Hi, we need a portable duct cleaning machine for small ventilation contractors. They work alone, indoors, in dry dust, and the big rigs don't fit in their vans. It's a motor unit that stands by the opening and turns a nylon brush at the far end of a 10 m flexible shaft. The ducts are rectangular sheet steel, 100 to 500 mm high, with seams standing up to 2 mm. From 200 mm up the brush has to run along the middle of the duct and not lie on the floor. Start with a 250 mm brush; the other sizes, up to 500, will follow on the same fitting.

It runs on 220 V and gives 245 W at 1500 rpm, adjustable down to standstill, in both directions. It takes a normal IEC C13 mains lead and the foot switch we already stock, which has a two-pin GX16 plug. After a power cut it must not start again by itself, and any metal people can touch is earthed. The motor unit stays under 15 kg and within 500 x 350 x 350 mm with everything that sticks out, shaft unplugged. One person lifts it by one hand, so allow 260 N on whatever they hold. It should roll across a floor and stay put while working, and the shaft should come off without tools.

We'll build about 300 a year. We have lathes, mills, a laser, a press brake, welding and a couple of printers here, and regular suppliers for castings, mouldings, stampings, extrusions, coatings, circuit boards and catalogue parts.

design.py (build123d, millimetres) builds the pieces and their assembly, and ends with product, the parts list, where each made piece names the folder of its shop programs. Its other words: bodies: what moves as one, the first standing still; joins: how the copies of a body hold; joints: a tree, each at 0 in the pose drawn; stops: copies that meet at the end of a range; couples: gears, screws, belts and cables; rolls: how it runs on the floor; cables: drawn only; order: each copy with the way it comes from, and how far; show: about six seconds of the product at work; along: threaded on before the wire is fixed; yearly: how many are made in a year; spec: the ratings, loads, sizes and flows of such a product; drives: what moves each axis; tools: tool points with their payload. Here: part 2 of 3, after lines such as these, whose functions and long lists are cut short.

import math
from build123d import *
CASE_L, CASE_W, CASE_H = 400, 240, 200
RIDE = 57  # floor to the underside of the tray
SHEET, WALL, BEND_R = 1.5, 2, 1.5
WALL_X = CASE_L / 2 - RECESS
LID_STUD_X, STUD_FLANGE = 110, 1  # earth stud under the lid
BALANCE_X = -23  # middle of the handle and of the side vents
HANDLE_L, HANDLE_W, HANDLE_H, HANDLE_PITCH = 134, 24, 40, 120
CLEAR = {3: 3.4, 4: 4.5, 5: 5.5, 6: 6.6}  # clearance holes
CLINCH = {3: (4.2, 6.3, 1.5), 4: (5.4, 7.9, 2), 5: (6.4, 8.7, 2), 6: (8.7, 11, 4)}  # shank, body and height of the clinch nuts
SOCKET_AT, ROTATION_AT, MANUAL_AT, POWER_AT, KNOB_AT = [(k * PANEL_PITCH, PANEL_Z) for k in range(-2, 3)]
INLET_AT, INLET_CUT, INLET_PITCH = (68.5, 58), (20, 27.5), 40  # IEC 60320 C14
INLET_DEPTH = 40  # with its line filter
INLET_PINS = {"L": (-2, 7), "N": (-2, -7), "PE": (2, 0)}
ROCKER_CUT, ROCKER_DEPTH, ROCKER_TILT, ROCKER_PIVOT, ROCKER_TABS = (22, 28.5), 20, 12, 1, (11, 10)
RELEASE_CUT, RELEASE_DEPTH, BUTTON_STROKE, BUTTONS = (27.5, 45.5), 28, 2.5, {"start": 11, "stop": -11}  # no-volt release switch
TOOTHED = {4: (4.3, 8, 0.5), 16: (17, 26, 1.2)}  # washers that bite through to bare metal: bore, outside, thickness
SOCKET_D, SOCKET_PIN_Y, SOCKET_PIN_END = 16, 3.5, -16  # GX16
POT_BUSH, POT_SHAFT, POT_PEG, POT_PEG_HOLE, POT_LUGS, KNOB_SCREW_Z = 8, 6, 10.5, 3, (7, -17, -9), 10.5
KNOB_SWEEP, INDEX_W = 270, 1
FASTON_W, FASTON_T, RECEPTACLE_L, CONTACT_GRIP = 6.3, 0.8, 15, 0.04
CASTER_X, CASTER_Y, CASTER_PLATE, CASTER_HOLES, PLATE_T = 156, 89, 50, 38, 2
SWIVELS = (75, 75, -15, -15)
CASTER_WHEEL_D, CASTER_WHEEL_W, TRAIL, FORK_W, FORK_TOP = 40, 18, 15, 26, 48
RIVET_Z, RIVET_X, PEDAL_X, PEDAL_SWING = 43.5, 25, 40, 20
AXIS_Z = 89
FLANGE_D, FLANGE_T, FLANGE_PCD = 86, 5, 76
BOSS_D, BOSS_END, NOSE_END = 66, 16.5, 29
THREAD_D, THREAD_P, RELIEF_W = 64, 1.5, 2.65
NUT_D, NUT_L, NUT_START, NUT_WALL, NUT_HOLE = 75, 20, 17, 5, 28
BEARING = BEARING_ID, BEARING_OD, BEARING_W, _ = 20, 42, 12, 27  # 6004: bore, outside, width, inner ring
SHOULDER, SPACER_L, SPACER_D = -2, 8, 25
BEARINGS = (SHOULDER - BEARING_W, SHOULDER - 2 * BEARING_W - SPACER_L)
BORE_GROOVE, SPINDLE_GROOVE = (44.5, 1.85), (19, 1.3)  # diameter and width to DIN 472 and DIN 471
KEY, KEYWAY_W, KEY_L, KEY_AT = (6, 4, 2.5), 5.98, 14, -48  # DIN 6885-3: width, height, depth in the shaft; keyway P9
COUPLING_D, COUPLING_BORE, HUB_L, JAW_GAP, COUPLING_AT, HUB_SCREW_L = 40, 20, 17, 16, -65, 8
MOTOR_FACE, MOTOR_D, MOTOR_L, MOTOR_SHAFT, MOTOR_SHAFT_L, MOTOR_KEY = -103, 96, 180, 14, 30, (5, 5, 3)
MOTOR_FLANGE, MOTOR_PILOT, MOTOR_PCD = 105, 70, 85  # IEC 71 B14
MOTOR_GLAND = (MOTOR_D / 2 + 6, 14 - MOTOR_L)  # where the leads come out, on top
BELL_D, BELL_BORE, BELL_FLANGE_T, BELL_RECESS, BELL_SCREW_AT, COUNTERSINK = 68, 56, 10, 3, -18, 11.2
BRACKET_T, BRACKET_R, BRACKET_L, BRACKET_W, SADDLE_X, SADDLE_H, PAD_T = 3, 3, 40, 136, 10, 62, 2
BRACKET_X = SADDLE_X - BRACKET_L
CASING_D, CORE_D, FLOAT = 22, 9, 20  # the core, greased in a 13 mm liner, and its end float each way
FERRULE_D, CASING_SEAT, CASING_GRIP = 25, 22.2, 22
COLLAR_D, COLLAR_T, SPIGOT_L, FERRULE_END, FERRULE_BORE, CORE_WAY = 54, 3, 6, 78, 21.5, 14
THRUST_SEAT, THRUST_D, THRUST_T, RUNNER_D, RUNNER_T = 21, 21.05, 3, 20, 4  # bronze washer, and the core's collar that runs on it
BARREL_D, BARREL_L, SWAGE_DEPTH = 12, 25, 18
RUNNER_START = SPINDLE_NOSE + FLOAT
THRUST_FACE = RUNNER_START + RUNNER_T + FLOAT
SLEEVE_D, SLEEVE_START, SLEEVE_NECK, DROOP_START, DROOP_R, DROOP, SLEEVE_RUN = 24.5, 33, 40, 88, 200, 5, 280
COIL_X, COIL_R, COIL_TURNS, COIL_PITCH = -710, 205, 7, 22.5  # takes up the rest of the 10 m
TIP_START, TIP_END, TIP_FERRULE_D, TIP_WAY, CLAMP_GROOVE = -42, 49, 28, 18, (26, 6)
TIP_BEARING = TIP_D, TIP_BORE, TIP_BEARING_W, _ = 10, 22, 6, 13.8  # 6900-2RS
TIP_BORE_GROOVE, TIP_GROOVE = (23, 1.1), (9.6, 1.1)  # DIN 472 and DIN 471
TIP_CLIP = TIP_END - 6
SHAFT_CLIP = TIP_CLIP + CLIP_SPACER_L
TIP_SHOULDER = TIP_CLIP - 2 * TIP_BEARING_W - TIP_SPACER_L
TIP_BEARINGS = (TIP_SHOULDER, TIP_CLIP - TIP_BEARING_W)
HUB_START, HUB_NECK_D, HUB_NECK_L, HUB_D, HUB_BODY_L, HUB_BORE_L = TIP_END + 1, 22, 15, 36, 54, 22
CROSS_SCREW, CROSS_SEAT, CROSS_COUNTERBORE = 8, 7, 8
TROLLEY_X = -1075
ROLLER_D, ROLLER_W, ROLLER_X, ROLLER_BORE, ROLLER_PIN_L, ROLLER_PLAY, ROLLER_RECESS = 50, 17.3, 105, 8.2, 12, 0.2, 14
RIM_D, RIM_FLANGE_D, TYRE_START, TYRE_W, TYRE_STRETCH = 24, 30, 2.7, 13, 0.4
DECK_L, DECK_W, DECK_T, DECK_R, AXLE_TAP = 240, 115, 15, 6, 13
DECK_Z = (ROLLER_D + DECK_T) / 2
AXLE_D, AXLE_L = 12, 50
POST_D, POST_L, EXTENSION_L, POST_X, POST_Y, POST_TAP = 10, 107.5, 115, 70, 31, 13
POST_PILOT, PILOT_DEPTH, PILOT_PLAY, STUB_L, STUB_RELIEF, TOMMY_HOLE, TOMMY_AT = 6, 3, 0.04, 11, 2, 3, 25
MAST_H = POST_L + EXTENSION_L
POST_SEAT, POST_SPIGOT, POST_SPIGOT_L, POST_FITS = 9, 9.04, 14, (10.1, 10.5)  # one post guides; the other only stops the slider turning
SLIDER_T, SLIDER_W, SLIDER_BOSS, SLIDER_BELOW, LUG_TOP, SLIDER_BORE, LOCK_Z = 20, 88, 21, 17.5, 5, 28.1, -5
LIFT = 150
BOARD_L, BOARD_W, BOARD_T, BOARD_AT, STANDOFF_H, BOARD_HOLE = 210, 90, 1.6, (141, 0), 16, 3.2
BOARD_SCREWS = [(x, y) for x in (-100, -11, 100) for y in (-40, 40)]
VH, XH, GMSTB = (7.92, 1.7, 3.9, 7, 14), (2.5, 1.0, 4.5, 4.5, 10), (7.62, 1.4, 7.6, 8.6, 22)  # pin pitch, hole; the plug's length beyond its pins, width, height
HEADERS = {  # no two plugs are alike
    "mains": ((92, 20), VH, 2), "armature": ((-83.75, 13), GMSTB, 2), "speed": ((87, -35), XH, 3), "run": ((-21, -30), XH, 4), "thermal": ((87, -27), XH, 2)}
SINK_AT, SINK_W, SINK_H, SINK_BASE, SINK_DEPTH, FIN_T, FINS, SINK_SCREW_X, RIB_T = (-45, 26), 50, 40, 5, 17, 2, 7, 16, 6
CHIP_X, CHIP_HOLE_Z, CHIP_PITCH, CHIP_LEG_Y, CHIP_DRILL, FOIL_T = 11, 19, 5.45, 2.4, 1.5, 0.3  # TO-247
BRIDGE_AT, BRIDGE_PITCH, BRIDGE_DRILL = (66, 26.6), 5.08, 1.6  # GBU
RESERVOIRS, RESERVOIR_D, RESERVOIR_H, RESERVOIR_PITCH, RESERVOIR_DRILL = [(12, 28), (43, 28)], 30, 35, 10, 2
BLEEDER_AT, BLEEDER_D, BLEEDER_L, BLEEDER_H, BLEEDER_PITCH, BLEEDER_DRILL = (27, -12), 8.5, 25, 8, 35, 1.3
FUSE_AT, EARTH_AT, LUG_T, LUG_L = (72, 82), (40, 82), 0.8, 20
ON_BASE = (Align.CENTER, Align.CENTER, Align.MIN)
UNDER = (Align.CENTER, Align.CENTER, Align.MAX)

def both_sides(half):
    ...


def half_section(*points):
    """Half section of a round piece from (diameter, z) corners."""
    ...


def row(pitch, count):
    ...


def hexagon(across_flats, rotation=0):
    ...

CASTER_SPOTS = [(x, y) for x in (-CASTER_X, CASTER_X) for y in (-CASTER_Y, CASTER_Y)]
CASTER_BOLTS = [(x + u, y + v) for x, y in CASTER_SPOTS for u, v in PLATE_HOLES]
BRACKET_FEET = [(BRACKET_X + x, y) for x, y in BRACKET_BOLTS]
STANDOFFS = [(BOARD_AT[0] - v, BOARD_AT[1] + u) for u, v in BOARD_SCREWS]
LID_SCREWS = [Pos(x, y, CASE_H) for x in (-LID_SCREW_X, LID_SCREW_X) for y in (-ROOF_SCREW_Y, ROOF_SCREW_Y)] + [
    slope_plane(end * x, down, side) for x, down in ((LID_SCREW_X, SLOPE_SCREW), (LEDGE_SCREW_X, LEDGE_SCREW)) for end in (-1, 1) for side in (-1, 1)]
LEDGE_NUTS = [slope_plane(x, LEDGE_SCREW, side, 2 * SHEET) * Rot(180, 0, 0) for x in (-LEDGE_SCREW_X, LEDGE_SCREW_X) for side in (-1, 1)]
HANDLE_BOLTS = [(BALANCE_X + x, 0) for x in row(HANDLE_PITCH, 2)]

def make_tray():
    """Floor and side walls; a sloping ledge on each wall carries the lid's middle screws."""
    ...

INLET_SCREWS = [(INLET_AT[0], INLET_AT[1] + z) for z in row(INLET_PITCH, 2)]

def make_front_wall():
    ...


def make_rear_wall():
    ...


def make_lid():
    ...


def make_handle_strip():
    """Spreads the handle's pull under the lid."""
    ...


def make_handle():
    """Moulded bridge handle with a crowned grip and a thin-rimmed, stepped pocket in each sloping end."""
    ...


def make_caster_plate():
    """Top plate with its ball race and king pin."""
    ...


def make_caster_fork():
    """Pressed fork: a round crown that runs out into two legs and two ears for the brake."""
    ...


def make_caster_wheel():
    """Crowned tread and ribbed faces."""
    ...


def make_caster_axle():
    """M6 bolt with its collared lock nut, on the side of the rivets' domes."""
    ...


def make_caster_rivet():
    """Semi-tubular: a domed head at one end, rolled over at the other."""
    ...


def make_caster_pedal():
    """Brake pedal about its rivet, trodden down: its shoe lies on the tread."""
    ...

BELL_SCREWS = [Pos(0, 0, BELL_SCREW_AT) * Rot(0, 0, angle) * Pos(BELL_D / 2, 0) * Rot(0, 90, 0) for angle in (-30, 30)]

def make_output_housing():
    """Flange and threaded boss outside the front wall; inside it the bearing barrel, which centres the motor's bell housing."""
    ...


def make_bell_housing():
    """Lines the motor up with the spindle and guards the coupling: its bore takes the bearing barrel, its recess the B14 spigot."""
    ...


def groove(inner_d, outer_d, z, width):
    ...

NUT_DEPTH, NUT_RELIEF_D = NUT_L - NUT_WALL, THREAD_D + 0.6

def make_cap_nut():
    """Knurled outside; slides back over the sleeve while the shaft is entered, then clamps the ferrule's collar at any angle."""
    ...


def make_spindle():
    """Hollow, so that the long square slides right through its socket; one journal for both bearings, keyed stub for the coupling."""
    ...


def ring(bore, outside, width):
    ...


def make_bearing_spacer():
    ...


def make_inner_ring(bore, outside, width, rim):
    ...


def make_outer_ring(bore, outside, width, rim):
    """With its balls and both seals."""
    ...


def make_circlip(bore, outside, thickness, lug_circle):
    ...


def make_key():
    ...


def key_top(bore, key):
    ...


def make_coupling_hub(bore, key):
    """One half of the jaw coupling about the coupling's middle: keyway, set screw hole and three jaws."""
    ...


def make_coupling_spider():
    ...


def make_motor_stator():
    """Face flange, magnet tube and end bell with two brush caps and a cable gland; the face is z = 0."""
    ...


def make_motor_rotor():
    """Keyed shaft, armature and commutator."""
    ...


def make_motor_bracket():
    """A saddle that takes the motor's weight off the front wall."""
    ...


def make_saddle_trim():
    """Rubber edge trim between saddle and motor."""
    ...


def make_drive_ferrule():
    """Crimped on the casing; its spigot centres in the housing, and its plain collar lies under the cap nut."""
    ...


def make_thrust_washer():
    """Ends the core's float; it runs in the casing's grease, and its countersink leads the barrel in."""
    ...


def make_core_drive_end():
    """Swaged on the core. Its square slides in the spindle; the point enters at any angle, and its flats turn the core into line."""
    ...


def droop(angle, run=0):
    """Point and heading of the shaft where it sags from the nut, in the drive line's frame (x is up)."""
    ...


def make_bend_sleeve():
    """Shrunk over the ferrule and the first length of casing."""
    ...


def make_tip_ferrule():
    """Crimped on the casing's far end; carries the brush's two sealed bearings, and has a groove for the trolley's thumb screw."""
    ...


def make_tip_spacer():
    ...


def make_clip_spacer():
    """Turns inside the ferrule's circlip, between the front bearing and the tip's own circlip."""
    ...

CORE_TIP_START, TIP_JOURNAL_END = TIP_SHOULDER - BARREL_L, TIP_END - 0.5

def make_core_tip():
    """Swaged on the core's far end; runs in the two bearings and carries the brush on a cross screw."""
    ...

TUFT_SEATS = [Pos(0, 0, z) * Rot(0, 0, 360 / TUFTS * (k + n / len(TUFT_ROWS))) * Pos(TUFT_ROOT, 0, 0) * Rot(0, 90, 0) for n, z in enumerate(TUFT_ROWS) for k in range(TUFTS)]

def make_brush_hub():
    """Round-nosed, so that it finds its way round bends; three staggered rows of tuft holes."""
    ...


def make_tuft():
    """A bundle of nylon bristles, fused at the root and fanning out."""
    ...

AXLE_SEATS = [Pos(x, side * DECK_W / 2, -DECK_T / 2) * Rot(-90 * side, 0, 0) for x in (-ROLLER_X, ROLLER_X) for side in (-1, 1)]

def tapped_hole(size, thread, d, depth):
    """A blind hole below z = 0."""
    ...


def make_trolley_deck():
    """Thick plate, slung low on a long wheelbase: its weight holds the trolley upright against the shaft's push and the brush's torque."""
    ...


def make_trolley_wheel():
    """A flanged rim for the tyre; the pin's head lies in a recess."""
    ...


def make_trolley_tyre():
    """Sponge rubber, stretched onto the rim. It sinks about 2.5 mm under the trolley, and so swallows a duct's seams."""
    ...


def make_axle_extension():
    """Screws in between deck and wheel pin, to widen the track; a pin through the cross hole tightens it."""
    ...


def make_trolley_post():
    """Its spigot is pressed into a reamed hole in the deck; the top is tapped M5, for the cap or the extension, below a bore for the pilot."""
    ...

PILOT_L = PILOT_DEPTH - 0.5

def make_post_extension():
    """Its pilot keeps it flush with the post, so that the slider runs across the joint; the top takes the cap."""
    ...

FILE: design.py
def slider_outline():
    with BuildSketch() as outline:
        Polygon(*both_sides([(SLIDER_W / 2, -SLIDER_BELOW), (SLIDER_W / 2, LUG_TOP), (SLIDER_BOSS, LUG_TOP), (SLIDER_BOSS, SLIDER_BOSS)]), align=None)
        fillet(outline.vertices().group_by(Axis.Y)[-1], 10)
        fillet(outline.vertices().filter_by(lambda v: abs(v.X) > SLIDER_BOSS + 1), 2)
        fillet(outline.vertices().filter_by(lambda v: abs(v.Y - LUG_TOP) < 0.01 and abs(v.X) < SLIDER_BOSS + 1), 3.5)
    return outline.sketch


def make_trolley_slider():
    """Holds the tip ferrule, along z, between two lugs that slide on the posts, along y."""
    with BuildPart() as slider:
        extrude(slider_outline(), SLIDER_T / 2, both=True)
        Hole(SLIDER_BORE / 2)
        for x, fit in zip((-POST_Y, POST_Y), POST_FITS):
            with Locations((x, 0)):
                Cylinder(fit / 2, SLIDER_W, rotation=(90, 0, 0), mode=Mode.SUBTRACT)
        Cylinder(2.5, SLIDER_W, rotation=(-90, 0, 0), align=ON_BASE, mode=Mode.SUBTRACT)
        with Locations((-POST_Y, LOCK_Z)):
            Cylinder(2.5, SLIDER_W, rotation=(0, -90, 0), align=ON_BASE, mode=Mode.SUBTRACT)
    return slider.part


# ================================================================ Electrics
def header_pins(name):
    (x, y), (pitch, *_), count = HEADERS[name]
    return [(x + u, y) for u in row(pitch, count)]


CHIP_Y = SINK_AT[1] - FOIL_T
BRIDGE_PINS = [(BRIDGE_AT[0], BRIDGE_AT[1] + v) for v in row(BRIDGE_PITCH, 4)]
RESERVOIR_PINS = [(x, y + v) for x, y in RESERVOIRS for v in row(RESERVOIR_PITCH, 2)]
BLEEDER_PINS = [(BLEEDER_AT[0] + u, BLEEDER_AT[1]) for u in row(BLEEDER_PITCH, 2)]
SINK_SCREWS = [(x, SINK_DEPTH - 5) for x in (-SINK_SCREW_X, SINK_SCREW_X)]


def chip_pins(side):
    return [(SINK_AT[0] + side * CHIP_X + u, CHIP_Y - CHIP_LEG_Y) for u in row(CHIP_PITCH, 3)]


def make_speed_board():
    holes = [(BOARD_SCREWS + [(SINK_AT[0] + x, SINK_AT[1] + y) for x, y in SINK_SCREWS], BOARD_HOLE), (chip_pins(-1) + chip_pins(1), CHIP_DRILL),
             (BRIDGE_PINS, BRIDGE_DRILL), (RESERVOIR_PINS, RESERVOIR_DRILL), (BLEEDER_PINS, BLEEDER_DRILL)]
    with BuildPart() as board:
        with BuildSketch():
            Rectangle(BOARD_L, BOARD_W)
            for spots, d in holes + [(header_pins(name), HEADERS[name][1][1]) for name in HEADERS]:
                with Locations(*spots):
                    Circle(d / 2, mode=Mode.SUBTRACT)
        extrude(amount=BOARD_T)
    return board.part


def sink_corners():
    """The heat sink's profile: a base with upright fins behind it, two of them thick enough for screws."""
    corners = [(-SINK_W / 2, 0), (SINK_W / 2, 0)]
    for x in reversed(row((SINK_W - FIN_T) / (FINS - 1), FINS)):
        half = (RIB_T if abs(x) == SINK_SCREW_X else FIN_T) / 2
        corners += [(x + half, SINK_BASE), (x + half, SINK_DEPTH), (x - half, SINK_DEPTH), (x - half, SINK_BASE)]
    return corners[:2] + corners[3:-1]


SINK_TAP, SINK_DRILL = 8, (2.5, 10)


def make_heat_sink():
    with BuildPart() as sink:
        with BuildSketch():
            Polygon(*sink_corners(), align=None)
        extrude(amount=SINK_H)
        with Locations(*[Pos(x, y) * Rot(180, 0, 0) for x, y in SINK_SCREWS]):
            add(tapped_hole(3, SINK_TAP, *SINK_DRILL), mode=Mode.SUBTRACT)
        with Locations((-CHIP_X, 0, CHIP_HOLE_Z), (CHIP_X, 0, CHIP_HOLE_Z)):
            Cylinder(1.5, SINK_BASE, rotation=(-90, 0, 0), align=ON_BASE, mode=Mode.SUBTRACT)
    return sink.part


def make_power_chip():
    """TO-247 standing on the board, its back on y = 0."""
    with BuildPart() as chip:
        with Locations((0, 0, CHIP_HOLE_Z - 15)):
            Box(15.8, 5, 21, align=(Align.CENTER, Align.MAX, Align.MIN))
            with Locations(*[(x, -CHIP_LEG_Y) for x in row(CHIP_PITCH, 3)]):
                Box(1.2, 0.6, 7, align=UNDER)
        with Locations((0, 0, CHIP_HOLE_Z)):
            Cylinder(1.8, 12, rotation=(90, 0, 0), mode=Mode.SUBTRACT)
    return chip.part


def make_bridge_rectifier():
    """GBU case on four legs; the cut corner marks its plus."""
    with BuildPart() as bridge:
        with Locations((0, 0, 2)):
            Box(22, 3.5, 18.5, align=ON_BASE)
            with GridLocations(BRIDGE_PITCH, 0, 4, 1):
                Box(1.2, 0.5, 5, align=UNDER)
        chamfer(bridge.edges().filter_by(Axis.Y).group_by(Axis.Z)[-1].sort_by(Axis.X)[-1], 3.2)
    return bridge.part


def make_reservoir():
    """Snap-in can."""
    with BuildPart() as can:
        Cylinder(RESERVOIR_D / 2, RESERVOIR_H, align=ON_BASE)
        fillet(can.edges().sort_by(Axis.Z)[-1], 1)
        with GridLocations(0, RESERVOIR_PITCH, 1, 2):
            Box(1.5, 0.8, 4, align=UNDER)
    return can.part


def make_bleed_resistor():
    """Empties the reservoir after unplugging; lies clear of the board, which it would scorch."""
    with BuildPart() as resistor:
        with Locations((0, 0, BLEEDER_H)):
            Cylinder(BLEEDER_D / 2, BLEEDER_L, rotation=(0, 90, 0))
            Box(BLEEDER_PITCH + 0.8, 0.8, 0.8)
            with GridLocations(BLEEDER_PITCH, 0, 2, 1):
                Box(0.8, 0.8, BLEEDER_H + 3, align=UNDER)
    return resistor.part


def make_insulating_foil():
    with BuildPart() as foil:
        with BuildSketch(Plane.XZ):
            with Locations((0, CHIP_HOLE_Z + 7)):
                Rectangle(20, 25, align=(Align.CENTER, Align.MAX))
            with Locations((0, CHIP_HOLE_Z)):
                Circle(1.6, mode=Mode.SUBTRACT)
        extrude(amount=FOIL_T)
    return foil.part


def plug_size(series, count):
    return series[0] * (count - 1) + series[2], *series[3:]


def make_header(series, count):
    """Wafer with square pins and a back wall that keys the plug."""
    length, width, height = plug_size(series, count)
    with BuildPart() as header:
        Box(length, width, 2, align=ON_BASE)
        with Locations((0, width / 2, 0)):
            Box(length, 1, height - 4, align=(Align.CENTER, Align.MIN, Align.MIN))
        with Locations(*[(x, 0, -3) for x in row(series[0], count)]):
            Box(0.65 * series[1], 0.65 * series[1], height, align=ON_BASE)
    return header.part


def make_plug(series, count):
    length, width, height = plug_size(series, count)
    with BuildPart() as plug:
        with Locations((0, 0, 2)):
            Box(length, width, height - 2, align=ON_BASE)
        if series is VH:  # latch, outside the header's wall
            with BuildSketch(Plane.YZ), Locations((width / 2, height)):
                Polygon((0, -3.5), (1.2, -3.5), (1.2, -10), (2.4, -10), (2.8, 1), (1.6, 1), (1.4, -2), (0, -2), align=None)
            extrude(amount=3, both=True)
        with Locations(*[(x, 0, 0) for x in row(series[0], count)]):
            Box(0.65 * series[1], 0.65 * series[1] - CONTACT_GRIP, height - 2, align=ON_BASE, mode=Mode.SUBTRACT)
    return plug.part


def make_rocker_body():
    """Bezel, snap-in body and six blade terminals; the panel's face is z = 0."""
    w, h = ROCKER_CUT[0] - 0.3, ROCKER_CUT[1] - 0.3
    with BuildPart() as body:
        Box(25, 31, 2.5, align=ON_BASE)
        chamfer(body.faces().sort_by(Axis.Z)[-1].edges(), 1)
        Box(w, h, ROCKER_DEPTH, align=UNDER)
        with BuildSketch(Plane.YZ):
            for side in (-1, 1):
                Polygon((side * h / 2, -WALL), (side * (h / 2 + 0.7), -WALL), (side * h / 2, -WALL - 7), align=None)
        extrude(amount=5, both=True)
        with Locations((0, 0, -8)):
            Box(19.4, 25, 12, align=ON_BASE, mode=Mode.SUBTRACT)
        with Locations((0, 0, ROCKER_PIVOT - 1)):
            Cylinder(1, 20, rotation=(0, 90, 0))
        with Locations((0, 0, -ROCKER_DEPTH)), GridLocations(*ROCKER_TABS, 2, 3):
            Box(FASTON_W, FASTON_T, 8, align=UNDER)
    return body.part


def make_rocker():
    """The red, hollow-faced actuator about its pivot."""
    with BuildPart() as rocker:
        with BuildSketch(Plane.YZ):
            with BuildLine():
                Polyline((-11, 6), (-11.5, -1), (0, -4), (11.5, -1), (11, 6))
                ThreePointArc((11, 6), (0, 4.3), (-11, 6))
            make_face()
            Circle(1.05, mode=Mode.SUBTRACT)
        extrude(amount=9.5, both=True)
    return rocker.part


def make_release_switch():
    """Bezel, snap-in body with the holding coil, and four blade terminals; the panel's face is z = 0."""
    w, h = RELEASE_CUT[0] - 0.3, RELEASE_CUT[1] - 0.3
    with BuildPart() as body:
        Box(32, 50, 3, align=ON_BASE)
        chamfer(body.faces().sort_by(Axis.Z)[-1].edges(), 1)
        Box(w, h, RELEASE_DEPTH, align=UNDER)
        with BuildSketch(Plane.YZ):
            for side in (-1, 1):
                Polygon((side * h / 2, -WALL), (side * (h / 2 + 0.7), -WALL), (side * h / 2, -WALL - 7), align=None)
        extrude(amount=5, both=True)
        with Locations(*[(0, y, -1) for y in BUTTONS.values()]):
            Box(22.2, 18.2, 2 + BUTTON_STROKE, align=UNDER, mode=Mode.SUBTRACT)
            Box(20.2, 16.2, 8.6, mode=Mode.SUBTRACT)
        with Locations((0, -ROCKER_TABS[1] / 2, -RELEASE_DEPTH)), GridLocations(*ROCKER_TABS, 2, 2):
            Box(FASTON_W, FASTON_T, 8, align=UNDER)
    return body.part


def make_release_button():
    """Its flange, below z = 0, keeps it in the switch."""
    with BuildPart() as button:
        Box(20, 16, 7, align=ON_BASE)
        chamfer(button.faces().sort_by(Axis.Z)[-1].edges(), 0.5)
        Box(22, 18, 2, align=UNDER)
    return button.part


def make_inlet():
    """IEC 60320 C14, standing upright, with the line filter behind it."""
    with BuildPart() as inlet:
        with BuildSketch() as flange:
            Polygon(*both_sides([(2.5, -26), (11.2, -15), (11.2, 15), (2.5, 26)]), align=None)
            fillet(flange.vertices(), 3)
            with GridLocations(0, INLET_PITCH, 1, 2):
                Circle(CLEAR[3] / 2, mode=Mode.SUBTRACT)
        extrude(amount=3)
        with BuildSketch(Plane.XY.offset(4)):
            RectangleRounded(INLET_CUT[0] - 0.3, INLET_CUT[1] - 0.3, 2)
        extrude(amount=-4 - INLET_DEPTH)
        with BuildSketch(Plane.XY.offset(4)) as mouth:
            Polygon((-8.2, -12.2), (3.2, -12.2), (8.2, -7.2), (8.2, 7.2), (3.2, 12.2), (-8.2, 12.2), align=None)
            fillet(mouth.vertices(), 1.5)
        extrude(amount=-17, mode=Mode.SUBTRACT)
        with Locations(*INLET_PINS.values()):
            Box(4, 2, 2 * INLET_DEPTH, mode=Mode.SUBTRACT)
            with Locations((0, 0, -14.5)):
                Box(5.5, 2, 1, mode=Mode.SUBTRACT)
    return inlet.part


def make_inlet_pin():
    with BuildPart() as pin:
        with Locations((0, 0, 1)):
            Box(4, 2, 1 + INLET_DEPTH, align=UNDER)
        chamfer(pin.faces().sort_by(Axis.Z)[-1].edges(), 0.5)
        with Locations((0, 0, -14.5)):  # moulded into the body
            Box(5.5, 2, 1)
        with Locations((0, 0, -INLET_DEPTH)):
            Box(FASTON_W, FASTON_T, 8, align=UNDER)
    return pin.part


def make_receptacle():
    """Insulated 6.3 mm blade receptacle; its mouth is z = 0."""
    with BuildPart() as receptacle:
        with BuildSketch():
            RectangleRounded(8.5, 4, 1)
        extrude(amount=-9)
        Cylinder(1.9, RECEPTACLE_L, align=UNDER)
        Box(FASTON_W, FASTON_T - CONTACT_GRIP, 8, align=UNDER, mode=Mode.SUBTRACT)
    return receptacle.part


def make_socket_shell():
    with BuildPart() as shell:
        revolve(half_section((13, 7), (SOCKET_D - 0.6, 7), (SOCKET_D, 6.7), (SOCKET_D, 1.5), (18.5, 1.5), (18.5, 0), (SOCKET_D, 0), (SOCKET_D, -9), (12, -9), (12, -8), (13.6, -8), (13.6, 0), (13, 0)))
        with Locations((0, -6.5, 0)):  # key rib
            Cylinder(1.1, 7, align=ON_BASE)
    return shell.part


def make_socket_insert():
    with BuildPart() as insert:
        Cylinder(6.8, 8, align=UNDER)
        with GridLocations(2 * SOCKET_PIN_Y, 0, 2, 1):
            Hole(1.25)
            with Locations((0, 0, -4)):
                Cylinder(1.75, 2, mode=Mode.SUBTRACT)
    return insert.part


def make_socket_pin():
    with BuildPart() as pin:
        Cylinder(1.25, 5.5 - SOCKET_PIN_END, align=ON_BASE)
        with Locations((0, 0, -4 - SOCKET_PIN_END)):  # moulded into the insert
            Cylinder(1.75, 2)
        fillet(pin.edges().sort_by(Axis.Z)[-1], 1)
    return pin.part


def make_potentiometer():
    """24 mm case with threaded bush, locating peg and three solder lugs; the panel's face is z = 0."""
    pitch, y, z = POT_LUGS
    with BuildPart() as pot:
        revolve(half_section((0, -14), (24, -14), (24, -WALL), (POT_BUSH, -WALL), (POT_BUSH, 5.5), (POT_SHAFT + 0.1, 5.5), (POT_SHAFT + 0.1, -6), (16.2, -6), (16.2, -9.2), (0, -9.2)))
        with Locations((POT_PEG, 0, -WALL)):
            Cylinder(1.3, WALL, align=ON_BASE)
        with Locations(*[(x, y, z) for x in row(pitch, 3)]):
            Box(3, 9, 0.6, align=(Align.CENTER, Align.MIN, Align.CENTER))
    return pot.part


def make_pot_shaft():
    with BuildPart() as shaft:
        revolve(half_section((0, -9.1), (16, -9.1), (16, -6.1), (POT_SHAFT, -6.1), (POT_SHAFT, 13.5), (0, 13.5)))
    return shaft.part


def make_knob():
    """Skirted, with six flutes; the index groove runs down the rib opposite the set screw."""
    with BuildPart() as knob:
        revolve(half_section((16, 0.8), (26, 0.8), (26, 2.5), (21, 6), (19, 16), (0, 16), (0, 14), (POT_SHAFT + 0.05, 14), (POT_SHAFT + 0.05, 6.2), (16, 6.2)))
        with Locations((0, 0, 7)), PolarLocations(13.5, 6):
            Cylinder(5.2, 10, align=ON_BASE, mode=Mode.SUBTRACT)
        with Locations((0, 0, KNOB_SCREW_Z)):
            Cylinder(1.5, 13, rotation=(-90, 0, 0), align=ON_BASE, mode=Mode.SUBTRACT)
        with BuildSketch(Plane.YZ):
            Polygon((-7.8, 17), (-7.8, 15.5), (-9, 15.5), (-10, 5.7), (-13.5, 1.3), (-13.5, 17), align=None)
        extrude(amount=INDEX_W / 2, both=True, mode=Mode.SUBTRACT)
    return knob.part


def make_knob_cap():
    with BuildPart() as cap:
        Cylinder(7.6, 0.8, align=ON_BASE)
        chamfer(cap.edges().sort_by(Axis.Z)[-1], 0.4)
    return cap.part


FUSE_TABS = [(0, y, 13) for y in (-16, 16)]


def make_fuse_holder():
    """Covered 5 x 20 holder with a screw foot and two upright blades."""
    with BuildPart() as holder:
        with BuildSketch():
            RectangleRounded(26, 40, 2)
        extrude(amount=3)
        with Locations((8, 0, 0)):
            Box(10, 26, 17, align=ON_BASE)
        for x, y, z in FUSE_TABS:
            with Locations((x, y, 0)):
                Box(12, 6, z, align=ON_BASE)
                Box(FASTON_W, FASTON_T, z + 8, align=ON_BASE)
        Hole(CLEAR[3] / 2)
    return holder.part


def make_earth_lug():
    with BuildPart() as lug:
        with BuildSketch():
            Circle(4.2)
            Rectangle(LUG_L - 6, 4, align=(Align.MIN, Align.CENTER))
            Circle(2.15, mode=Mode.SUBTRACT)
        extrude(amount=LUG_T)
        with Locations((LUG_L, 0, 2.1)):
            Cylinder(2, 9, rotation=(0, -90, 0), align=ON_BASE)
    return lug.part


# ================================================================ Fasteners
PITCH = {3: 0.5, 4: 0.7, 5: 0.8, 6: 1}
HEADS = {  # diameter, height, edge radius, key size
    "cap": {4: (7, 4, 0.4, 3), 6: (10, 6, 0.6, 5)},
    "button": {4: (7.6, 2.2, 1.85, 2.5), 5: (9.5, 2.75, 2.3, 3), 6: (10.5, 3.3, 2.8, 4)},
    "pan": {3: (5.6, 2.4, 1.3, 0)},
}


def shank(d, length):
    return half_section((0, 0), (d, 0), (d, 0.12 * d - length), (0.76 * d, -length), (0, -length))


def make_screw(kind, d, length, flange=None):
    head, height, edge, key = HEADS[kind][d]
    under = flange[1] if flange else 0
    with BuildPart() as screw:
        Cylinder(head / 2, under + height, align=ON_BASE)
        fillet(screw.edges().sort_by(Axis.Z)[-1], edge)
        if flange:
            Cylinder(flange[0] / 2, under, align=ON_BASE)
        revolve(shank(d, length))
        with BuildSketch(Plane.XY.offset(under + height)):
            if key:
                add(hexagon(key))
            else:
                Rectangle(d, 0.7)
                Rectangle(0.7, d)
        extrude(amount=-0.6 * height, mode=Mode.SUBTRACT)
    return screw.part


def make_countersunk_screw(length):
    """ISO 10642 M5."""
    with BuildPart() as screw:
        revolve(shank(5, length))
        revolve(half_section((0, 0), (COUNTERSINK, 0), (0, -COUNTERSINK / 2)))
        extrude(hexagon(3), -2, mode=Mode.SUBTRACT)
    return screw.part


def make_set_screw(d, length):
    with BuildPart() as screw:
        revolve(shank(d, length))
        extrude(hexagon(d / 2), -2, mode=Mode.SUBTRACT)
    return screw.part


def make_thumb_screw(length):
    """DIN 464 M5."""
    with BuildPart() as screw:
        revolve(shank(5, length))
        revolve(half_section((0, 0), (10, 0), (10, 7.5), (19, 7.5), (20, 8), (20, 11), (19, 11.5), (0, 11.5)))
    return screw.part


def make_shoulder_screw():
    """ISO 7379, 8 mm shoulder with an M6 end; z = 0 is the foot of the shoulder."""
    with BuildPart() as screw:
        revolve(shank(6, 11))
        revolve(half_section((0, 0), (7.98, 0), (7.98, ROLLER_PIN_L), (13, ROLLER_PIN_L), (13, ROLLER_PIN_L + 5.5), (0, ROLLER_PIN_L + 5.5)))
        extrude(Plane.XY.offset(ROLLER_PIN_L + 5.5) * hexagon(4), -3, mode=Mode.SUBTRACT)
    return screw.part


def make_nut(d, across_flats, height, collar=0):
    with BuildPart() as nut:
        extrude(hexagon(across_flats), height)
        revolve(half_section((d, 0), (across_flats, 0), (1.2 * across_flats, 0.6), (1.2 * across_flats, height - 0.6), (across_flats, height), (d, height)), mode=Mode.INTERSECT)
        if collar:
            revolve(groove(d, across_flats - 0.6, height, collar))
    return nut.part


def make_clinch_nut(d):
    neck, body, height = CLINCH[d]
    with BuildPart() as nut:
        revolve(half_section((d, -0.9), (neck, -0.9), (neck, 0), (body, 0), (body, height), (d, height)))
    return nut.part


def make_earth_stud():
    with BuildPart() as stud:
        revolve(half_section((0, 0), (4, 0), (4, 15.5), (3.1, 16), (0, 16)))
    return stud.part


def make_lid_stud():
    """ISO 13918 PT; it leaves no mark on the lid's outside."""
    with BuildPart() as stud:
        revolve(half_section((0, 0), (5.5, 0), (5.5, STUD_FLANGE), (4, STUD_FLANGE), (4, 9.5), (3.1, 10), (0, 10)))
    return stud.part


# ================================================================ Places
FLIP = Rot(180, 0, 0)
CASE = Pos(0, 0, RIDE)
FLOOR = CASE * Pos(0, 0, SHEET)
FRONT = CASE * Location(Plane((-WALL_X, 0, 0), x_dir=(0, -1, 0), z_dir=(-1, 0, 0)))
REAR = CASE * Location(Plane.YZ.offset(WALL_X))
DRIVE = CASE * Location(Plane((-WALL_X, 0, AXIS_Z), x_dir=(0, 0, 1), z_dir=(-1, 0, 0)))
BOARD = CASE * Pos(*BOARD_AT, STANDOFF_H) * Rot(0, 0, 90)
PARTS = BOARD * Pos(0, 0, BOARD_T)
SINK = PARTS * Pos(*SINK_AT)
TROLLEY = Pos(TROLLEY_X, 0) * Rot(0, 0, 180)
SLIDER = TROLLEY * Location(Plane.YZ) * Pos(0, LIFT, POST_X)
TIP = SLIDER * Rot(0, 0, 90)
CASTERS = [Pos(x, y) * Rot(0, 0, swivel) for (x, y), swivel in zip(CASTER_SPOTS, SWIVELS)]
ACROSS = Rot(-90, 0, 0)
AXLES = [caster * Pos(TRAIL, 0, CASTER_WHEEL_D / 2) * ACROSS for caster in CASTERS]
PEDALS = [caster * Pos(PEDAL_X, 0, RIVET_Z) for caster in CASTERS]
TROLLEY_AXLES = [TROLLEY * Pos(0, 0, DECK_Z) * seat for seat in AXLE_SEATS]
ROLLERS = [place * Pos(0, 0, AXLE_L) for place in TROLLEY_AXLES]
POSTS = [TROLLEY * Pos(POST_X, y, DECK_Z) for y in (-POST_Y, POST_Y)]
ROCKERS = {"rotation": (REAR * Pos(*ROTATION_AT), 1), "manual": (REAR * Pos(*MANUAL_AT), 1)}
RELEASE = REAR * Pos(*POWER_AT)
KNOB, SOCKET, INLET, FUSE = REAR * Pos(*KNOB_AT), REAR * Pos(*SOCKET_AT), REAR * Pos(*INLET_AT), FLOOR * Pos(*FUSE_AT)
KNOB_AT_ZERO = KNOB * Rot(0, 0, KNOB_SWEEP / 2 - 180)
HUBS = {"Spindle hub": (Pos(0, 0, COUPLING_AT), COUPLING_BORE, KEY), "Motor hub": (Pos(0, 0, COUPLING_AT) * FLIP, MOTOR_SHAFT, MOTOR_KEY)}
PLUGS = {name: PARTS * Pos(*at) for name, (at, _, _) in HEADERS.items()}
LOCK = SLIDER * Pos(-POST_Y - POST_D / 2 - 10, LOCK_Z) * Rot(0, -90, 0)
LID_STUD = CASE * Pos(LID_STUD_X, 0, CASE_H - SHEET) * Rot(0, 0, -90) * FLIP
EARTH_LUGS = [FLOOR * Pos(*EARTH_AT, k * LUG_T + bool(k) * 3.2) * Rot(0, 0, turn) for k, turn in enumerate((180, 135, -90))] + [LID_STUD * Pos(0, 0, STUD_FLANGE)]


def station(z):
    return DRIVE * Pos(0, 0, z)


def blade(switch, column, level):
    place, depth = (RELEASE, RELEASE_DEPTH) if switch == "power" else (ROCKERS[switch][0], ROCKER_DEPTH)
    return place * Pos(column * ROCKER_TABS[0] / 2, level * ROCKER_TABS[1], -depth - 0.5)


BLADES = {
    **{("power", column, level): blade("power", column, level) for column in (-1, 1) for level in (-1, 0)},
    **{(switch, -1, level): blade(switch, -1, level) for switch in ("rotation", "manual") for level in (0, 1)},
    **{("inlet", name): INLET * Pos(*at, -INLET_DEPTH - 0.5) for name, at in INLET_PINS.items()},
    **{("fuse", k): FUSE * Pos(*at) * Pos(0, 0, 0.5) * FLIP for k, at in enumerate(FUSE_TABS)},
}

if __name__ == "__main__":
    caster_plate, fork, caster_wheel, axle, rivet, pedal = make_caster_plate(), make_caster_fork(), make_caster_wheel(), make_caster_axle(), make_caster_rivet(), make_caster_pedal()
    lid_screw, post_screw, motor_screw, flange_screw = make_screw("button", 4, 8, (9.4, 0.8)), make_screw("button", 5, 10), make_screw("cap", 6, 20), make_screw("cap", 4, 8)
    foot_screw, handle_screw, short_screw, long_screw = make_screw("cap", 6, 10), make_screw("button", 6, 12), make_screw("pan", 3, 6), make_screw("pan", 3, 10)
    caster_nut, ledge_nut, foot_nut, bell_screw = make_clinch_nut(5), make_clinch_nut(4), make_clinch_nut(6), make_countersunk_screw(12)
    caster_screw, inlet_screw, lock_nut = make_screw("button", 5, 8), make_screw("pan", 3, 8), make_nut(4, 7, 3.2, 1.8)
    inner_ring, outer_ring, tip_inner_ring, tip_outer_ring = [make(*size) for size in (BEARING, TIP_BEARING) for make in (make_inner_ring, make_outer_ring)]
    hub_screw, tuft = make_set_screw(4, HUB_SCREW_L), make_tuft()
    roller, roller_pin, post, cap_washer, thumb_screw = make_trolley_wheel(), make_shoulder_screw(), make_trolley_post(), ring(5.3, 15, 1.2), make_thumb_screw(10)
    tyre, axle_extension, post_extension = make_trolley_tyre(), make_axle_extension(), make_post_extension()
    rocker_body, rocker, inlet_pin, socket_pin, receptacle = make_rocker_body(), make_rocker(), make_inlet_pin(), make_socket_pin(), make_receptacle()
    standoff, foil, earth_lug = ring(3, CLINCH[3][0], STANDOFF_H), make_insulating_foil(), make_earth_lug()
    power_chip, reservoir = make_power_chip(), make_reservoir()
    release_button, flange_washer = make_release_button(), ring(*TOOTHED[4])
    assembly = Compound(children=[
        CASE * make_tray(),  # Tray-1
        FRONT * make_front_wall(),  # Front wall-1
        REAR * make_rear_wall(),  # Rear wall-1
        CASE * make_lid(),  # Lid-1
        *[CASE * place * lid_screw for place in LID_SCREWS],  # Lid screw
        *[CASE * place * ledge_nut for place in LEDGE_NUTS],  # Ledge nut
        CASE * Pos(BALANCE_X, 0, CASE_H) * make_handle(),  # Handle-1
        CASE * Pos(BALANCE_X, 0, CASE_H - SHEET - WALL) * make_handle_strip(),  # Handle strip-1
        *[CASE * Pos(x, y, CASE_H - SHEET - WALL) * FLIP * handle_screw for x, y in HANDLE_BOLTS],  # Handle screw
        LID_STUD * make_lid_stud(),  # Lid stud-1
        *[Pos(x, y) * caster_plate for x, y in CASTER_SPOTS],  # Caster plate
        *[place * fork for place in CASTERS],  # Caster fork
        *[place * caster_wheel for place in AXLES],  # Caster wheel
        *[place * axle for place in AXLES],  # Caster axle
        *[place * Pos(x, 0, RIVET_Z) * ACROSS * rivet for place in CASTERS for x in (RIVET_X, PEDAL_X)],  # Caster rivet
        *[place * pedal for place in PEDALS],  # Caster pedal
        *[CASE * Pos(x, y, -PLATE_T) * FLIP * caster_screw for x, y in CASTER_BOLTS],  # Caster screw
        *[FLOOR * Pos(x, y) * caster_nut for x, y in CASTER_BOLTS],  # Caster nut
        DRIVE * make_output_housing(),  # Output housing-1
        *[station(-WALL - TOOTHED[4][2]) * Rot(0, 0, 90 * k) * Pos(FLANGE_PCD / 2, 0) * flange_washer for k in range(4)],  # Flange washer
        *[station(-WALL - TOOTHED[4][2]) * Rot(0, 0, 90 * k) * Pos(FLANGE_PCD / 2, 0) * FLIP * flange_screw for k in range(4)],  # Flange screw
        DRIVE * make_spindle(),  # Spindle-1
        *[station(z) * inner_ring for z in BEARINGS],  # Inner ring
        *[station(z) * outer_ring for z in BEARINGS],  # Outer ring
        station(BEARINGS[0] - SPACER_L) * make_bearing_spacer(),  # Bearing spacer-1
        station(BEARINGS[1]) * FLIP * make_circlip(SPINDLE_GROOVE[0], 24, 1.2, 24.5),  # Spindle circlip-1
        station(BEARINGS[1]) * FLIP * make_circlip(37, BORE_GROOVE[0], 1.75, 36),  # Housing circlip-1
        station(KEY_AT) * Pos(COUPLING_BORE / 2 - KEY[2], 0) * make_key(),  # Key-1
        station(COUPLING_AT) * make_coupling_hub(COUPLING_BORE, KEY),  # Spindle hub-1

        station(COUPLING_AT) * FLIP * make_coupling_hub(MOTOR_SHAFT, MOTOR_KEY),  # Motor hub-1
        station(COUPLING_AT) * make_coupling_spider(),  # Coupling spider-1
        *[DRIVE * place * Pos(key_top(bore, key) + HUB_SCREW_L, 0, (JAW_GAP + HUB_L) / 2) * Rot(0, 90, 0) * hub_screw for place, bore, key in HUBS.values()],  # Hub screw
        DRIVE * make_bell_housing(),  # Bell housing-1
        *[DRIVE * place * bell_screw for place in BELL_SCREWS],  # Bell screw
        station(MOTOR_FACE) * make_motor_stator(),  # Motor stator-1
        station(MOTOR_FACE) * make_motor_rotor(),  # Motor rotor-1
        FLOOR * Pos(BRACKET_X, 0) * make_motor_bracket(),  # Motor bracket-1
        station(-WALL_X - SADDLE_X) * make_saddle_trim(),  # Saddle trim-1
        *[station(MOTOR_FACE + BELL_FLANGE_T) * Rot(0, 0, 45 + 90 * k) * Pos(MOTOR_PCD / 2, 0) * motor_screw for k in range(4)],  # Motor screw
        *[FLOOR * Pos(x, y, BRACKET_T) * foot_screw for x, y in BRACKET_FEET],  # Foot screw
        *[CASE * Pos(x, y) * FLIP * foot_nut for x, y in BRACKET_FEET],  # Foot nut
        station(NUT_START) * make_cap_nut(),  # Cap nut-1
        DRIVE * make_drive_ferrule(),  # Drive ferrule-1
        station(THRUST_FACE) * make_thrust_washer(),  # Thrust washer-1
        station(RUNNER_START) * make_core_drive_end(),  # Core drive end-1
        DRIVE * make_bend_sleeve(),  # Bend sleeve-1
        TIP * make_tip_ferrule(),  # Tip ferrule-1
        TIP * make_core_tip(),  # Core tip-1
        *[TIP * Pos(0, 0, z) * tip_inner_ring for z in TIP_BEARINGS],  # Tip inner ring
        *[TIP * Pos(0, 0, z) * tip_outer_ring for z in TIP_BEARINGS],  # Tip outer ring
        TIP * Pos(0, 0, TIP_SHOULDER + TIP_BEARING_W) * make_tip_spacer(),  # Tip spacer-1
        TIP * Pos(0, 0, TIP_CLIP) * Rot(0, 0, 180) * make_circlip(18.6, TIP_BORE_GROOVE[0], 1, 18),  # Ferrule circlip-1
        TIP * Pos(0, 0, TIP_CLIP) * make_clip_spacer(),  # Clip spacer-1
        TIP * Pos(0, 0, SHAFT_CLIP) * make_circlip(TIP_GROOVE[0], 13, 1, 14),  # Tip circlip-1
        TIP * Pos(0, 0, HUB_START) * make_brush_hub(),  # Brush hub-1
        *[TIP * Pos(0, 0, HUB_START) * place * tuft for place in TUFT_SEATS],  # Tuft
        TIP * Pos(CROSS_SEAT, 0, HUB_START + CROSS_SCREW) * Rot(0, 90, 0) * make_screw("cap", 4, 16),  # Cross screw-1
        TROLLEY * Pos(0, 0, DECK_Z) * make_trolley_deck(),  # Trolley deck-1
        *[place * axle_extension for place in TROLLEY_AXLES],  # Axle extension
        *[place * Pos(0, 0, ROLLER_PLAY) * roller for place in ROLLERS],  # Trolley wheel
        *[place * Pos(0, 0, ROLLER_PLAY + TYRE_START) * tyre for place in ROLLERS],  # Trolley tyre
        *[place * roller_pin for place in ROLLERS],  # Wheel pin
        *[place * post for place in POSTS],  # Trolley post
        *[place * Pos(0, 0, POST_L) * post_extension for place in POSTS],  # Post extension
        *[place * Pos(0, 0, MAST_H) * cap_washer for place in POSTS],  # Cap washer
        *[place * Pos(0, 0, MAST_H + 1.2) * post_screw for place in POSTS],  # Post screw
        SLIDER * make_trolley_slider(),  # Trolley slider-1
        LOCK * thumb_screw,  # Thumb screw-1
        SLIDER * Pos(0, CLAMP_GROOVE[0] / 2 + 10) * ACROSS * thumb_screw,  # Thumb screw-2
        *[CASE * Pos(x, y) * standoff for x, y in STANDOFFS],  # Standoff
        BOARD * make_speed_board(),  # Speed board-1
        *[PARTS * Pos(x, y) * short_screw for x, y in BOARD_SCREWS],  # Board screw
        SINK * make_heat_sink(),  # Heat sink-1
        *[SINK * Pos(x, y, -BOARD_T) * FLIP * short_screw for x, y in SINK_SCREWS],  # Sink screw
        *[SINK * Pos(x, 0) * foil for x in (-CHIP_X, CHIP_X)],  # Insulating foil
        SINK * Pos(-CHIP_X, -FOIL_T) * power_chip,  # Power transistor-1
        SINK * Pos(CHIP_X, -FOIL_T) * power_chip,  # Freewheel diode-1
        PARTS * Pos(*BRIDGE_AT) * Rot(0, 0, -90) * make_bridge_rectifier(),  # Bridge rectifier-1
        *[PARTS * Pos(x, y) * reservoir for x, y in RESERVOIRS],  # Reservoir
        PARTS * Pos(*BLEEDER_AT) * make_bleed_resistor(),  # Bleed resistor-1
        *[SINK * Pos(x, -FOIL_T - 5, CHIP_HOLE_Z) * Rot(90, 0, 0) * long_screw for x in (-CHIP_X, CHIP_X)],  # Chip screw
        PLUGS["mains"] * make_header(*HEADERS["mains"][1:]),  # Mains header-1
        PLUGS["mains"] * make_plug(*HEADERS["mains"][1:]),  # Mains plug-1
        PLUGS["armature"] * make_header(*HEADERS["armature"][1:]),  # Armature header-1
        PLUGS["armature"] * make_plug(*HEADERS["armature"][1:]),  # Armature plug-1
        PLUGS["speed"] * make_header(*HEADERS["speed"][1:]),  # Speed header-1
        PLUGS["speed"] * make_plug(*HEADERS["speed"][1:]),  # Speed plug-1
        PLUGS["run"] * make_header(*HEADERS["run"][1:]),  # Run header-1
        PLUGS["run"] * make_plug(*HEADERS["run"][1:]),  # Run plug-1
        PLUGS["thermal"] * make_header(*HEADERS["thermal"][1:]),  # Thermal header-1
        PLUGS["thermal"] * make_plug(*HEADERS["thermal"][1:]),  # Thermal plug-1
        *[place * rocker_body for place, _ in ROCKERS.values()],  # Rocker body
        *[place * Rot(way * ROCKER_TILT, 0, 0) * rocker for place, way in ROCKERS.values()],  # Rocker
        RELEASE * make_release_switch(),  # Release switch-1
        RELEASE * Pos(0, BUTTONS["start"], -1) * release_button,  # Start button-1
        RELEASE * Pos(0, BUTTONS["stop"], -1) * release_button,  # Stop button-1
        INLET * make_inlet(),  # Inlet-1
        *[INLET * Pos(x, y) * inlet_pin for x, y in INLET_PINS.values()],  # Inlet pin
        *[REAR * Pos(x, y, 3) * inlet_screw for x, y in INLET_SCREWS],  # Inlet screw
        SOCKET * make_socket_shell(),  # Socket shell-1
        SOCKET * make_socket_insert(),  # Socket insert-1
        *[SOCKET * Pos(x, 0, SOCKET_PIN_END) * socket_pin for x in (-SOCKET_PIN_Y, SOCKET_PIN_Y)],  # Socket pin
        SOCKET * Pos(0, 0, -WALL) * FLIP * ring(*TOOTHED[16]),  # Socket washer-1
        SOCKET * Pos(0, 0, -WALL - TOOTHED[16][2]) * FLIP * make_nut(SOCKET_D, 19, 3),  # Socket nut-1
        KNOB * make_potentiometer(),  # Potentiometer-1
        KNOB * make_pot_shaft(),  # Pot shaft-1
        KNOB * make_nut(POT_BUSH, 11, 2.2),  # Pot nut-1
        KNOB_AT_ZERO * make_knob(),  # Knob-1
        KNOB * Pos(0, 0, 16) * make_knob_cap(),  # Knob cap-1
        KNOB_AT_ZERO * Pos(0, POT_SHAFT / 2 + 6, KNOB_SCREW_Z) * ACROSS * make_set_screw(3, 6),  # Knob screw-1
        FUSE * make_fuse_holder(),  # Fuse holder-1
        FUSE * Pos(0, 0, 3) * short_screw,  # Fuse screw-1
        CASE * Pos(*FUSE_AT) * FLIP * make_clinch_nut(3),  # Fuse nut-1
        CASE * Pos(*EARTH_AT) * make_earth_stud(),  # Earth stud-1
        *[place * earth_lug for place in EARTH_LUGS],  # Earth lug
        EARTH_LUGS[0] * Pos(0, 0, LUG_T) * make_nut(4, 7, 3.2),  # Earth nut-1
        *[place * Pos(0, 0, LUG_T) * lock_nut for place in EARTH_LUGS[2:]],  # Bond nut
        *[place * receptacle for place in BLADES.values()],  # Receptacle
    ])


# ================================================================ Shaft and wiring
UP, DOWN, FORE, AFT, RIGHT = (0, 0, 1), (0, 0, -1), (-1, 0, 0), (1, 0, 0), (0, 1, 0)


def spot(place, x=0, y=0, z=0):
    return list((place * Pos(x, y, z)).position)


def heading(place, x=0, y=0, z=1):
    return list(Vector(spot(place, x, y, z)) - place.position)


def end_of(*name):
    """Where a wire leaves a blade receptacle, and which way."""
    return spot(BLADES[name], z=-RECEPTACLE_L), heading(BLADES[name], z=-1)


def plug_way(name, pin):
    return spot(PARTS, *header_pins(name)[pin], plug_size(*HEADERS[name][1:])[2]), UP


def lug_end(place):
    return spot(place, LUG_L, 0, 2.1), heading(place, 1, 0, 0)


def motor_lead(across, along):
    return spot(station(MOTOR_FACE), MOTOR_GLAND[0], across, MOTOR_GLAND[1] + along), UP


def wire(d, colour, start, *way, to):
    """From one terminal, by way of points and headings, into another."""
    return {"d": d, "finish": f"{colour} plastic", "through": [["frame", list(at), list(along)] for at, along in (start, *way, (to[0], -Vector(to[1])))]}


def coil():
    """The shaft's slack: it drops to the floor in half a turn, then winds up on itself."""
    def at(turn):
        falling, leaving = min(turn / 0.5, 1), min(max((turn - 0.5) / 0.4, 0), 1)
        radius = COIL_R + COIL_PITCH * (1 - leaving * leaving * (3 - 2 * leaving))
        z = CASING_D / 2 + 98 * (1 - falling) ** 2 * (1 + 1.4 * falling) + COIL_PITCH * max(turn - 0.75, 0)
        return Vector(COIL_X - radius * math.sin(2 * math.pi * turn), COIL_R + COIL_PITCH - radius * math.cos(2 * math.pi * turn), z)
    return [["frame", list(at(k / 8)), list((at(k / 8 + 0.001) - at(k / 8)).normalized())] for k in range(8 * COIL_TURNS + 1)]


SHAFT_WAY = [["frame", spot(DRIVE, *at), heading(DRIVE, *along)] for at, along in (droop(0), droop(DROOP), droop(DROOP, SLEEVE_RUN))] + coil() + [["slider", spot(TIP, z=TIP_START), FORE]]
FLEXIBLE_SHAFT = [
    {"d": CASING_D, "finish": "black rubber", "through": [["frame", spot(DRIVE, z=FERRULE_END - CASING_GRIP), FORE], *SHAFT_WAY, ["slider", spot(TIP, z=TIP_START + CASING_GRIP), FORE]]},
    {"d": CORE_D, "finish": "blackened steel", "through": [["spindle", spot(DRIVE, z=RUNNER_START + RUNNER_T + BARREL_L - SWAGE_DEPTH), FORE], *SHAFT_WAY, ["brush", spot(TIP, z=CORE_TIP_START + SWAGE_DEPTH), FORE]]},
]
POWER_WIRE, SIGNAL_WIRE = 2.2, 1.4
POT_ENDS = [(spot(KNOB, x, *POT_LUGS[1:]), DOWN) for x in row(POT_LUGS[0], 3)]  # anticlockwise end, wiper, clockwise end
SOCKET_ENDS = [(spot(SOCKET, x, 0, SOCKET_PIN_END), FORE) for x in (-SOCKET_PIN_Y, SOCKET_PIN_Y)]
HARNESS = [
    wire(POWER_WIRE, "brown", end_of("inlet", "L"), ((105, 84, 130), FORE), to=end_of("fuse", 1)),
    wire(POWER_WIRE, "brown", end_of("fuse", 0), ((88, 62, 150), (0.5, -0.1, 1)), to=end_of("power", 1, 0)),
    wire(POWER_WIRE, "blue", end_of("inlet", "N"), ((122, 61, 125), UP), ((126, 42, 165), UP), to=end_of("power", -1, 0)),
    wire(POWER_WIRE, "brown", end_of("power", 1, -1), ((130, 80, 160), (-0.4, 1, -0.6)), to=plug_way("mains", 1)),
    wire(POWER_WIRE, "blue", end_of("power", -1, -1), ((134, 54, 154), (-0.2, 1, -0.4)), ((124, 80, 144), (-0.2, 1, -0.8)), to=plug_way("mains", 0)),
    wire(POWER_WIRE, "red", motor_lead(-3.5, -2), ((104, -42, 212), (0.5, -1, 0)), ((128, -80, 160), DOWN), to=plug_way("armature", 1)),
    wire(POWER_WIRE, "black", motor_lead(-3.5, 2), ((100, -46, 217), (0.5, -1, 0)), ((128, -88, 160), DOWN), to=plug_way("armature", 0)),
    wire(POWER_WIRE, "green", end_of("inlet", "PE"), ((105, 76, 119), FORE), ((40, 82, 112), FORE), ((2, 82, 82), DOWN), to=lug_end(EARTH_LUGS[0])),
    wire(POWER_WIRE, "green", motor_lead(2, 3.5), ((62, 30, 214), (-0.5, 1, 0)), ((40, 60, 150), DOWN), ((40, 48, 90), (0, -0.2, -1)), to=lug_end(EARTH_LUGS[2])),
    wire(POWER_WIRE, "green", lug_end(EARTH_LUGS[3]), ((75, -65, 228), FORE), ((25, -25, 226), RIGHT), ((15, 50, 218), RIGHT), ((10, 98, 160), DOWN), ((12, 110, 85), DOWN),
         to=lug_end(EARTH_LUGS[1])),  # long enough to lay the lid beside the case
    *[wire(SIGNAL_WIRE, colour, POT_ENDS[k], ((181, 85 + 3 * k, 140), DOWN), to=plug_way("speed", k)) for k, colour in enumerate(("grey", "white", "yellow"))],  # 0 V, wiper, 5 V
    *[wire(SIGNAL_WIRE, "orange", plug_way("run", k), ((160 + 3 * k, -66, 150), (0, -0.6, 1)), to=SOCKET_ENDS[k]) for k in (0, 1)],
    *[wire(SIGNAL_WIRE, "orange", SOCKET_ENDS[k], ((128 - 3 * k, -45, 200), RIGHT), to=end_of("manual", -1, k)) for k in (0, 1)],
    *[wire(SIGNAL_WIRE, "violet", plug_way("run", 2 + k), ((142 - 4 * k, -34, 155), UP), to=end_of("rotation", -1, k)) for k in (0, 1)],
    *[wire(SIGNAL_WIRE, "white", motor_lead(2 + 2 * k, -3), ((120, 36 + 3 * k, 218), (1, 1, 0)), ((160, 86 + 3 * k, 170), DOWN), to=plug_way("thermal", k)) for k in (0, 1)],
]


# ================================================================ Product
def copies(piece, count, first=1):
    return [f"{piece}-{k}" for k in range(first, first + count)]


def made(folder, material, finish, **more):
    return {"folder": folder, "material": material, "finish": finish, **more}


def bought(name, finish, material, grams, **more):
    return {"bought": name, "finish": finish, "material": material, "grams": grams, **more}


def thread(male, d, pitch, start, end):
    return {"male": male, "d": d, "pitch": pitch, "from": list(start), "to": list(end)}


def hinge(name, on, moves, place, **more):
    return {"name": name, "type": "hinge", "on": on, "moves": moves, "at": spot(place), "axis": heading(place), **more}


def put(names, way, travel, **more):
    return {"put": [names] if isinstance(names, str) else names, "from": list(way), "travel": travel, **more}


BLACK, CORNERS = "#1c1c1e paint", ("front left", "front right", "rear left", "rear right")
CASTER = "swivel castor 40 mm with brake, top plate 50 x 50"
MOTOR = "permanent-magnet DC motor 180 V 245 W 1500 rpm, IEC 71 B14, class F, with double-insulated thermal switch"
COUPLING = "jaw coupling 40 x 50, bores 20 and 14 with keyways"
SWITCH = "rocker switch KCD4, two-pole changeover, 250 V 16 A"
RELEASE_SWITCH = "no-volt release switch KJD17, two-pole, 230 V 16 A, green and red button"
MAINS_INLET = "mains inlet IEC 60320 C14 with line filter (X2, bleeder, common-mode choke, 2 x Y2), 250 V 4 A, screw flange"
PEDAL_SOCKET = "panel socket GX16, 2 pins"
POT = "potentiometer 10k linear, 24 mm, 270 degrees, plastic shaft"
SPEED_KNOB = "fluted knob 26 mm with aluminium cap"
TURNED_STEEL = "free-cutting steel 11SMnPb30"

PIECES = {
    "Tray": made("tray", "steel DC01", BLACK),
    "Front wall": made("front_wall", "steel DC01", BLACK),
    "Rear wall": made("rear_wall", "steel DC01", BLACK),
    "Lid": made("lid", "steel DC01", BLACK),
    "Handle strip": made("handle_strip", "steel DC01", "zinc steel"),
    "Motor bracket": made("motor_bracket", "steel DC01", "zinc steel"),
    "Output housing": made("output_housing", "aluminium 6061-T6", "aluminium", threads=[thread(True, THREAD_D, THREAD_P, (0, 0, NOSE_END), (0, 0, BOSS_END + RELIEF_W))]),
    "Cap nut": made("cap_nut", "aluminium 6061-T6", "aluminium", threads=[thread(False, THREAD_D, THREAD_P, (0, 0, 0), (0, 0, NUT_DEPTH - RELIEF_W))]),
    "Spindle": made("spindle", "steel C45", "steel"),
    "Bearing spacer": made("bearing_spacer", TURNED_STEEL, "steel"),
    "Drive ferrule": made("drive_ferrule", "mild steel S235", "blackened steel"),
    "Core drive end": made("core_drive_end", "steel C45", "steel"),
    "Tip ferrule": made("tip_ferrule", "mild steel S235", "zinc steel"),
    "Tip spacer": made("tip_spacer", TURNED_STEEL, "steel"),
    "Thrust washer": made("thrust_washer", "phosphor bronze", "bronze"),
    "Core tip": made("core_tip", "steel C45", "zinc steel"),
    "Brush hub": made("brush_hub", "aluminium 6061-T6", "aluminium"),
    "Trolley deck": made("trolley_deck", "mild steel S235", BLACK, threads=[thread(False, 6, 1, spot(seat), spot(seat, z=-AXLE_TAP)) for seat in AXLE_SEATS]),
    "Trolley wheel": made("trolley_wheel", "acetal (POM)", "black plastic"),
    "Trolley post": made("trolley_post", "stainless steel 303", "stainless steel", threads=[thread(False, 5, 0.8, (0, 0, POST_L - PILOT_DEPTH), (0, 0, POST_L - POST_TAP))]),
    "Trolley slider": made("trolley_slider", "aluminium 6061-T6", "aluminium"),
    "Speed board": made("speed_board", "FR4", "green plastic"),
    "Heat sink": made("heat_sink", "aluminium 6063-T6", "aluminium"),
    "Bell housing": made("bell_housing", "aluminium 6061-T6", "aluminium"),
    "Clip spacer": made("clip_spacer", TURNED_STEEL, "zinc steel"),
    "Post extension": made("post_extension", "stainless steel 303", "stainless steel", threads=[
        thread(True, 5, 0.8, (0, 0, -STUB_L), (0, 0, -PILOT_L - STUB_RELIEF)), thread(False, 5, 0.8, (0, 0, EXTENSION_L), (0, 0, EXTENSION_L - POST_TAP))]),
    "Axle extension": made("axle_extension", "stainless steel 303", "stainless steel", threads=[
        thread(True, 6, 1, (0, 0, -STUB_L), (0, 0, -STUB_RELIEF)), thread(False, 6, 1, (0, 0, AXLE_L), (0, 0, AXLE_L - AXLE_TAP))]),
    "Handle": bought("bridge handle, 120 mm centres, M6 inserts", "black plastic", "PA6-GF30", 45, threads=[thread(False, 6, 1, (x, 0, 0), (x, 0, 11)) for x in row(HANDLE_PITCH, 2)]),
    "Caster plate": bought(CASTER, "blackened steel", "steel", 55),
    "Caster fork": bought(CASTER, "blackened steel", "steel", 55),
    "Caster wheel": bought(CASTER, "#242424 plastic", "PA6", 22),
    "Caster axle": bought(CASTER, "zinc steel", "steel", 12),
    "Caster rivet": bought(CASTER, "zinc steel", "steel", 4),
    "Caster pedal": bought(CASTER, "blackened steel", "steel", 14),
    "Motor stator": bought(MOTOR, "dark grey paint", "steel", 2750, threads=[
        thread(False, 6, 1, spot(Rot(0, 0, 45 + 90 * k), MOTOR_PCD / 2), spot(Rot(0, 0, 45 + 90 * k), MOTOR_PCD / 2, 0, -11)) for k in range(4)]),
    "Motor rotor": bought(MOTOR, "steel", "steel", 1450),
    "Saddle trim": bought("rubber edge trim for 3 mm sheet", "black rubber", "rubber EPDM", 4),
    **{hub: bought(COUPLING, "aluminium", "aluminium", 60, threads=[thread(False, 4, 0.7, *[(x, 0, (JAW_GAP + HUB_L) / 2) for x in (COUPLING_D / 2, key_top(bore, key) + 0.2)])])
       for hub, (_, bore, key) in HUBS.items()},
    "Coupling spider": bought(COUPLING, "#c0281e plastic", "TPU", 8),
    **{ring: {"bought": "BEARING 6004"} for ring in ("Inner ring", "Outer ring")},  # 2RS, greased for life
    **{ring: {"bought": "BEARING 6900"} for ring in ("Tip inner ring", "Tip outer ring")},  # 2RS, greased for life
    "Spindle circlip": bought("circlip DIN 471 20 x 1.2", "blackened steel", "spring steel", 1.3, flexible=True),
    "Housing circlip": bought("circlip DIN 472 42 x 1.75", "blackened steel", "spring steel", 5.4, flexible=True),
    "Ferrule circlip": bought("circlip DIN 472 22 x 1", "blackened steel", "spring steel", 1.1, flexible=True),
    "Tip circlip": bought("circlip DIN 471 10 x 1", "blackened steel", "spring steel", 0.5, flexible=True),
    "Key": bought("parallel key DIN 6885-3 A 6 x 4 x 14", "steel", "steel C45", 2.5),
    "Bend sleeve": bought("heat-shrink sleeve 38/19, adhesive lined", "black rubber", "rubber EPDM", 35),
    "Tuft": bought("nylon bristle tuft 5 x 116", "#e8e4d8 plastic", "PA6", 1.5, flexible=True),
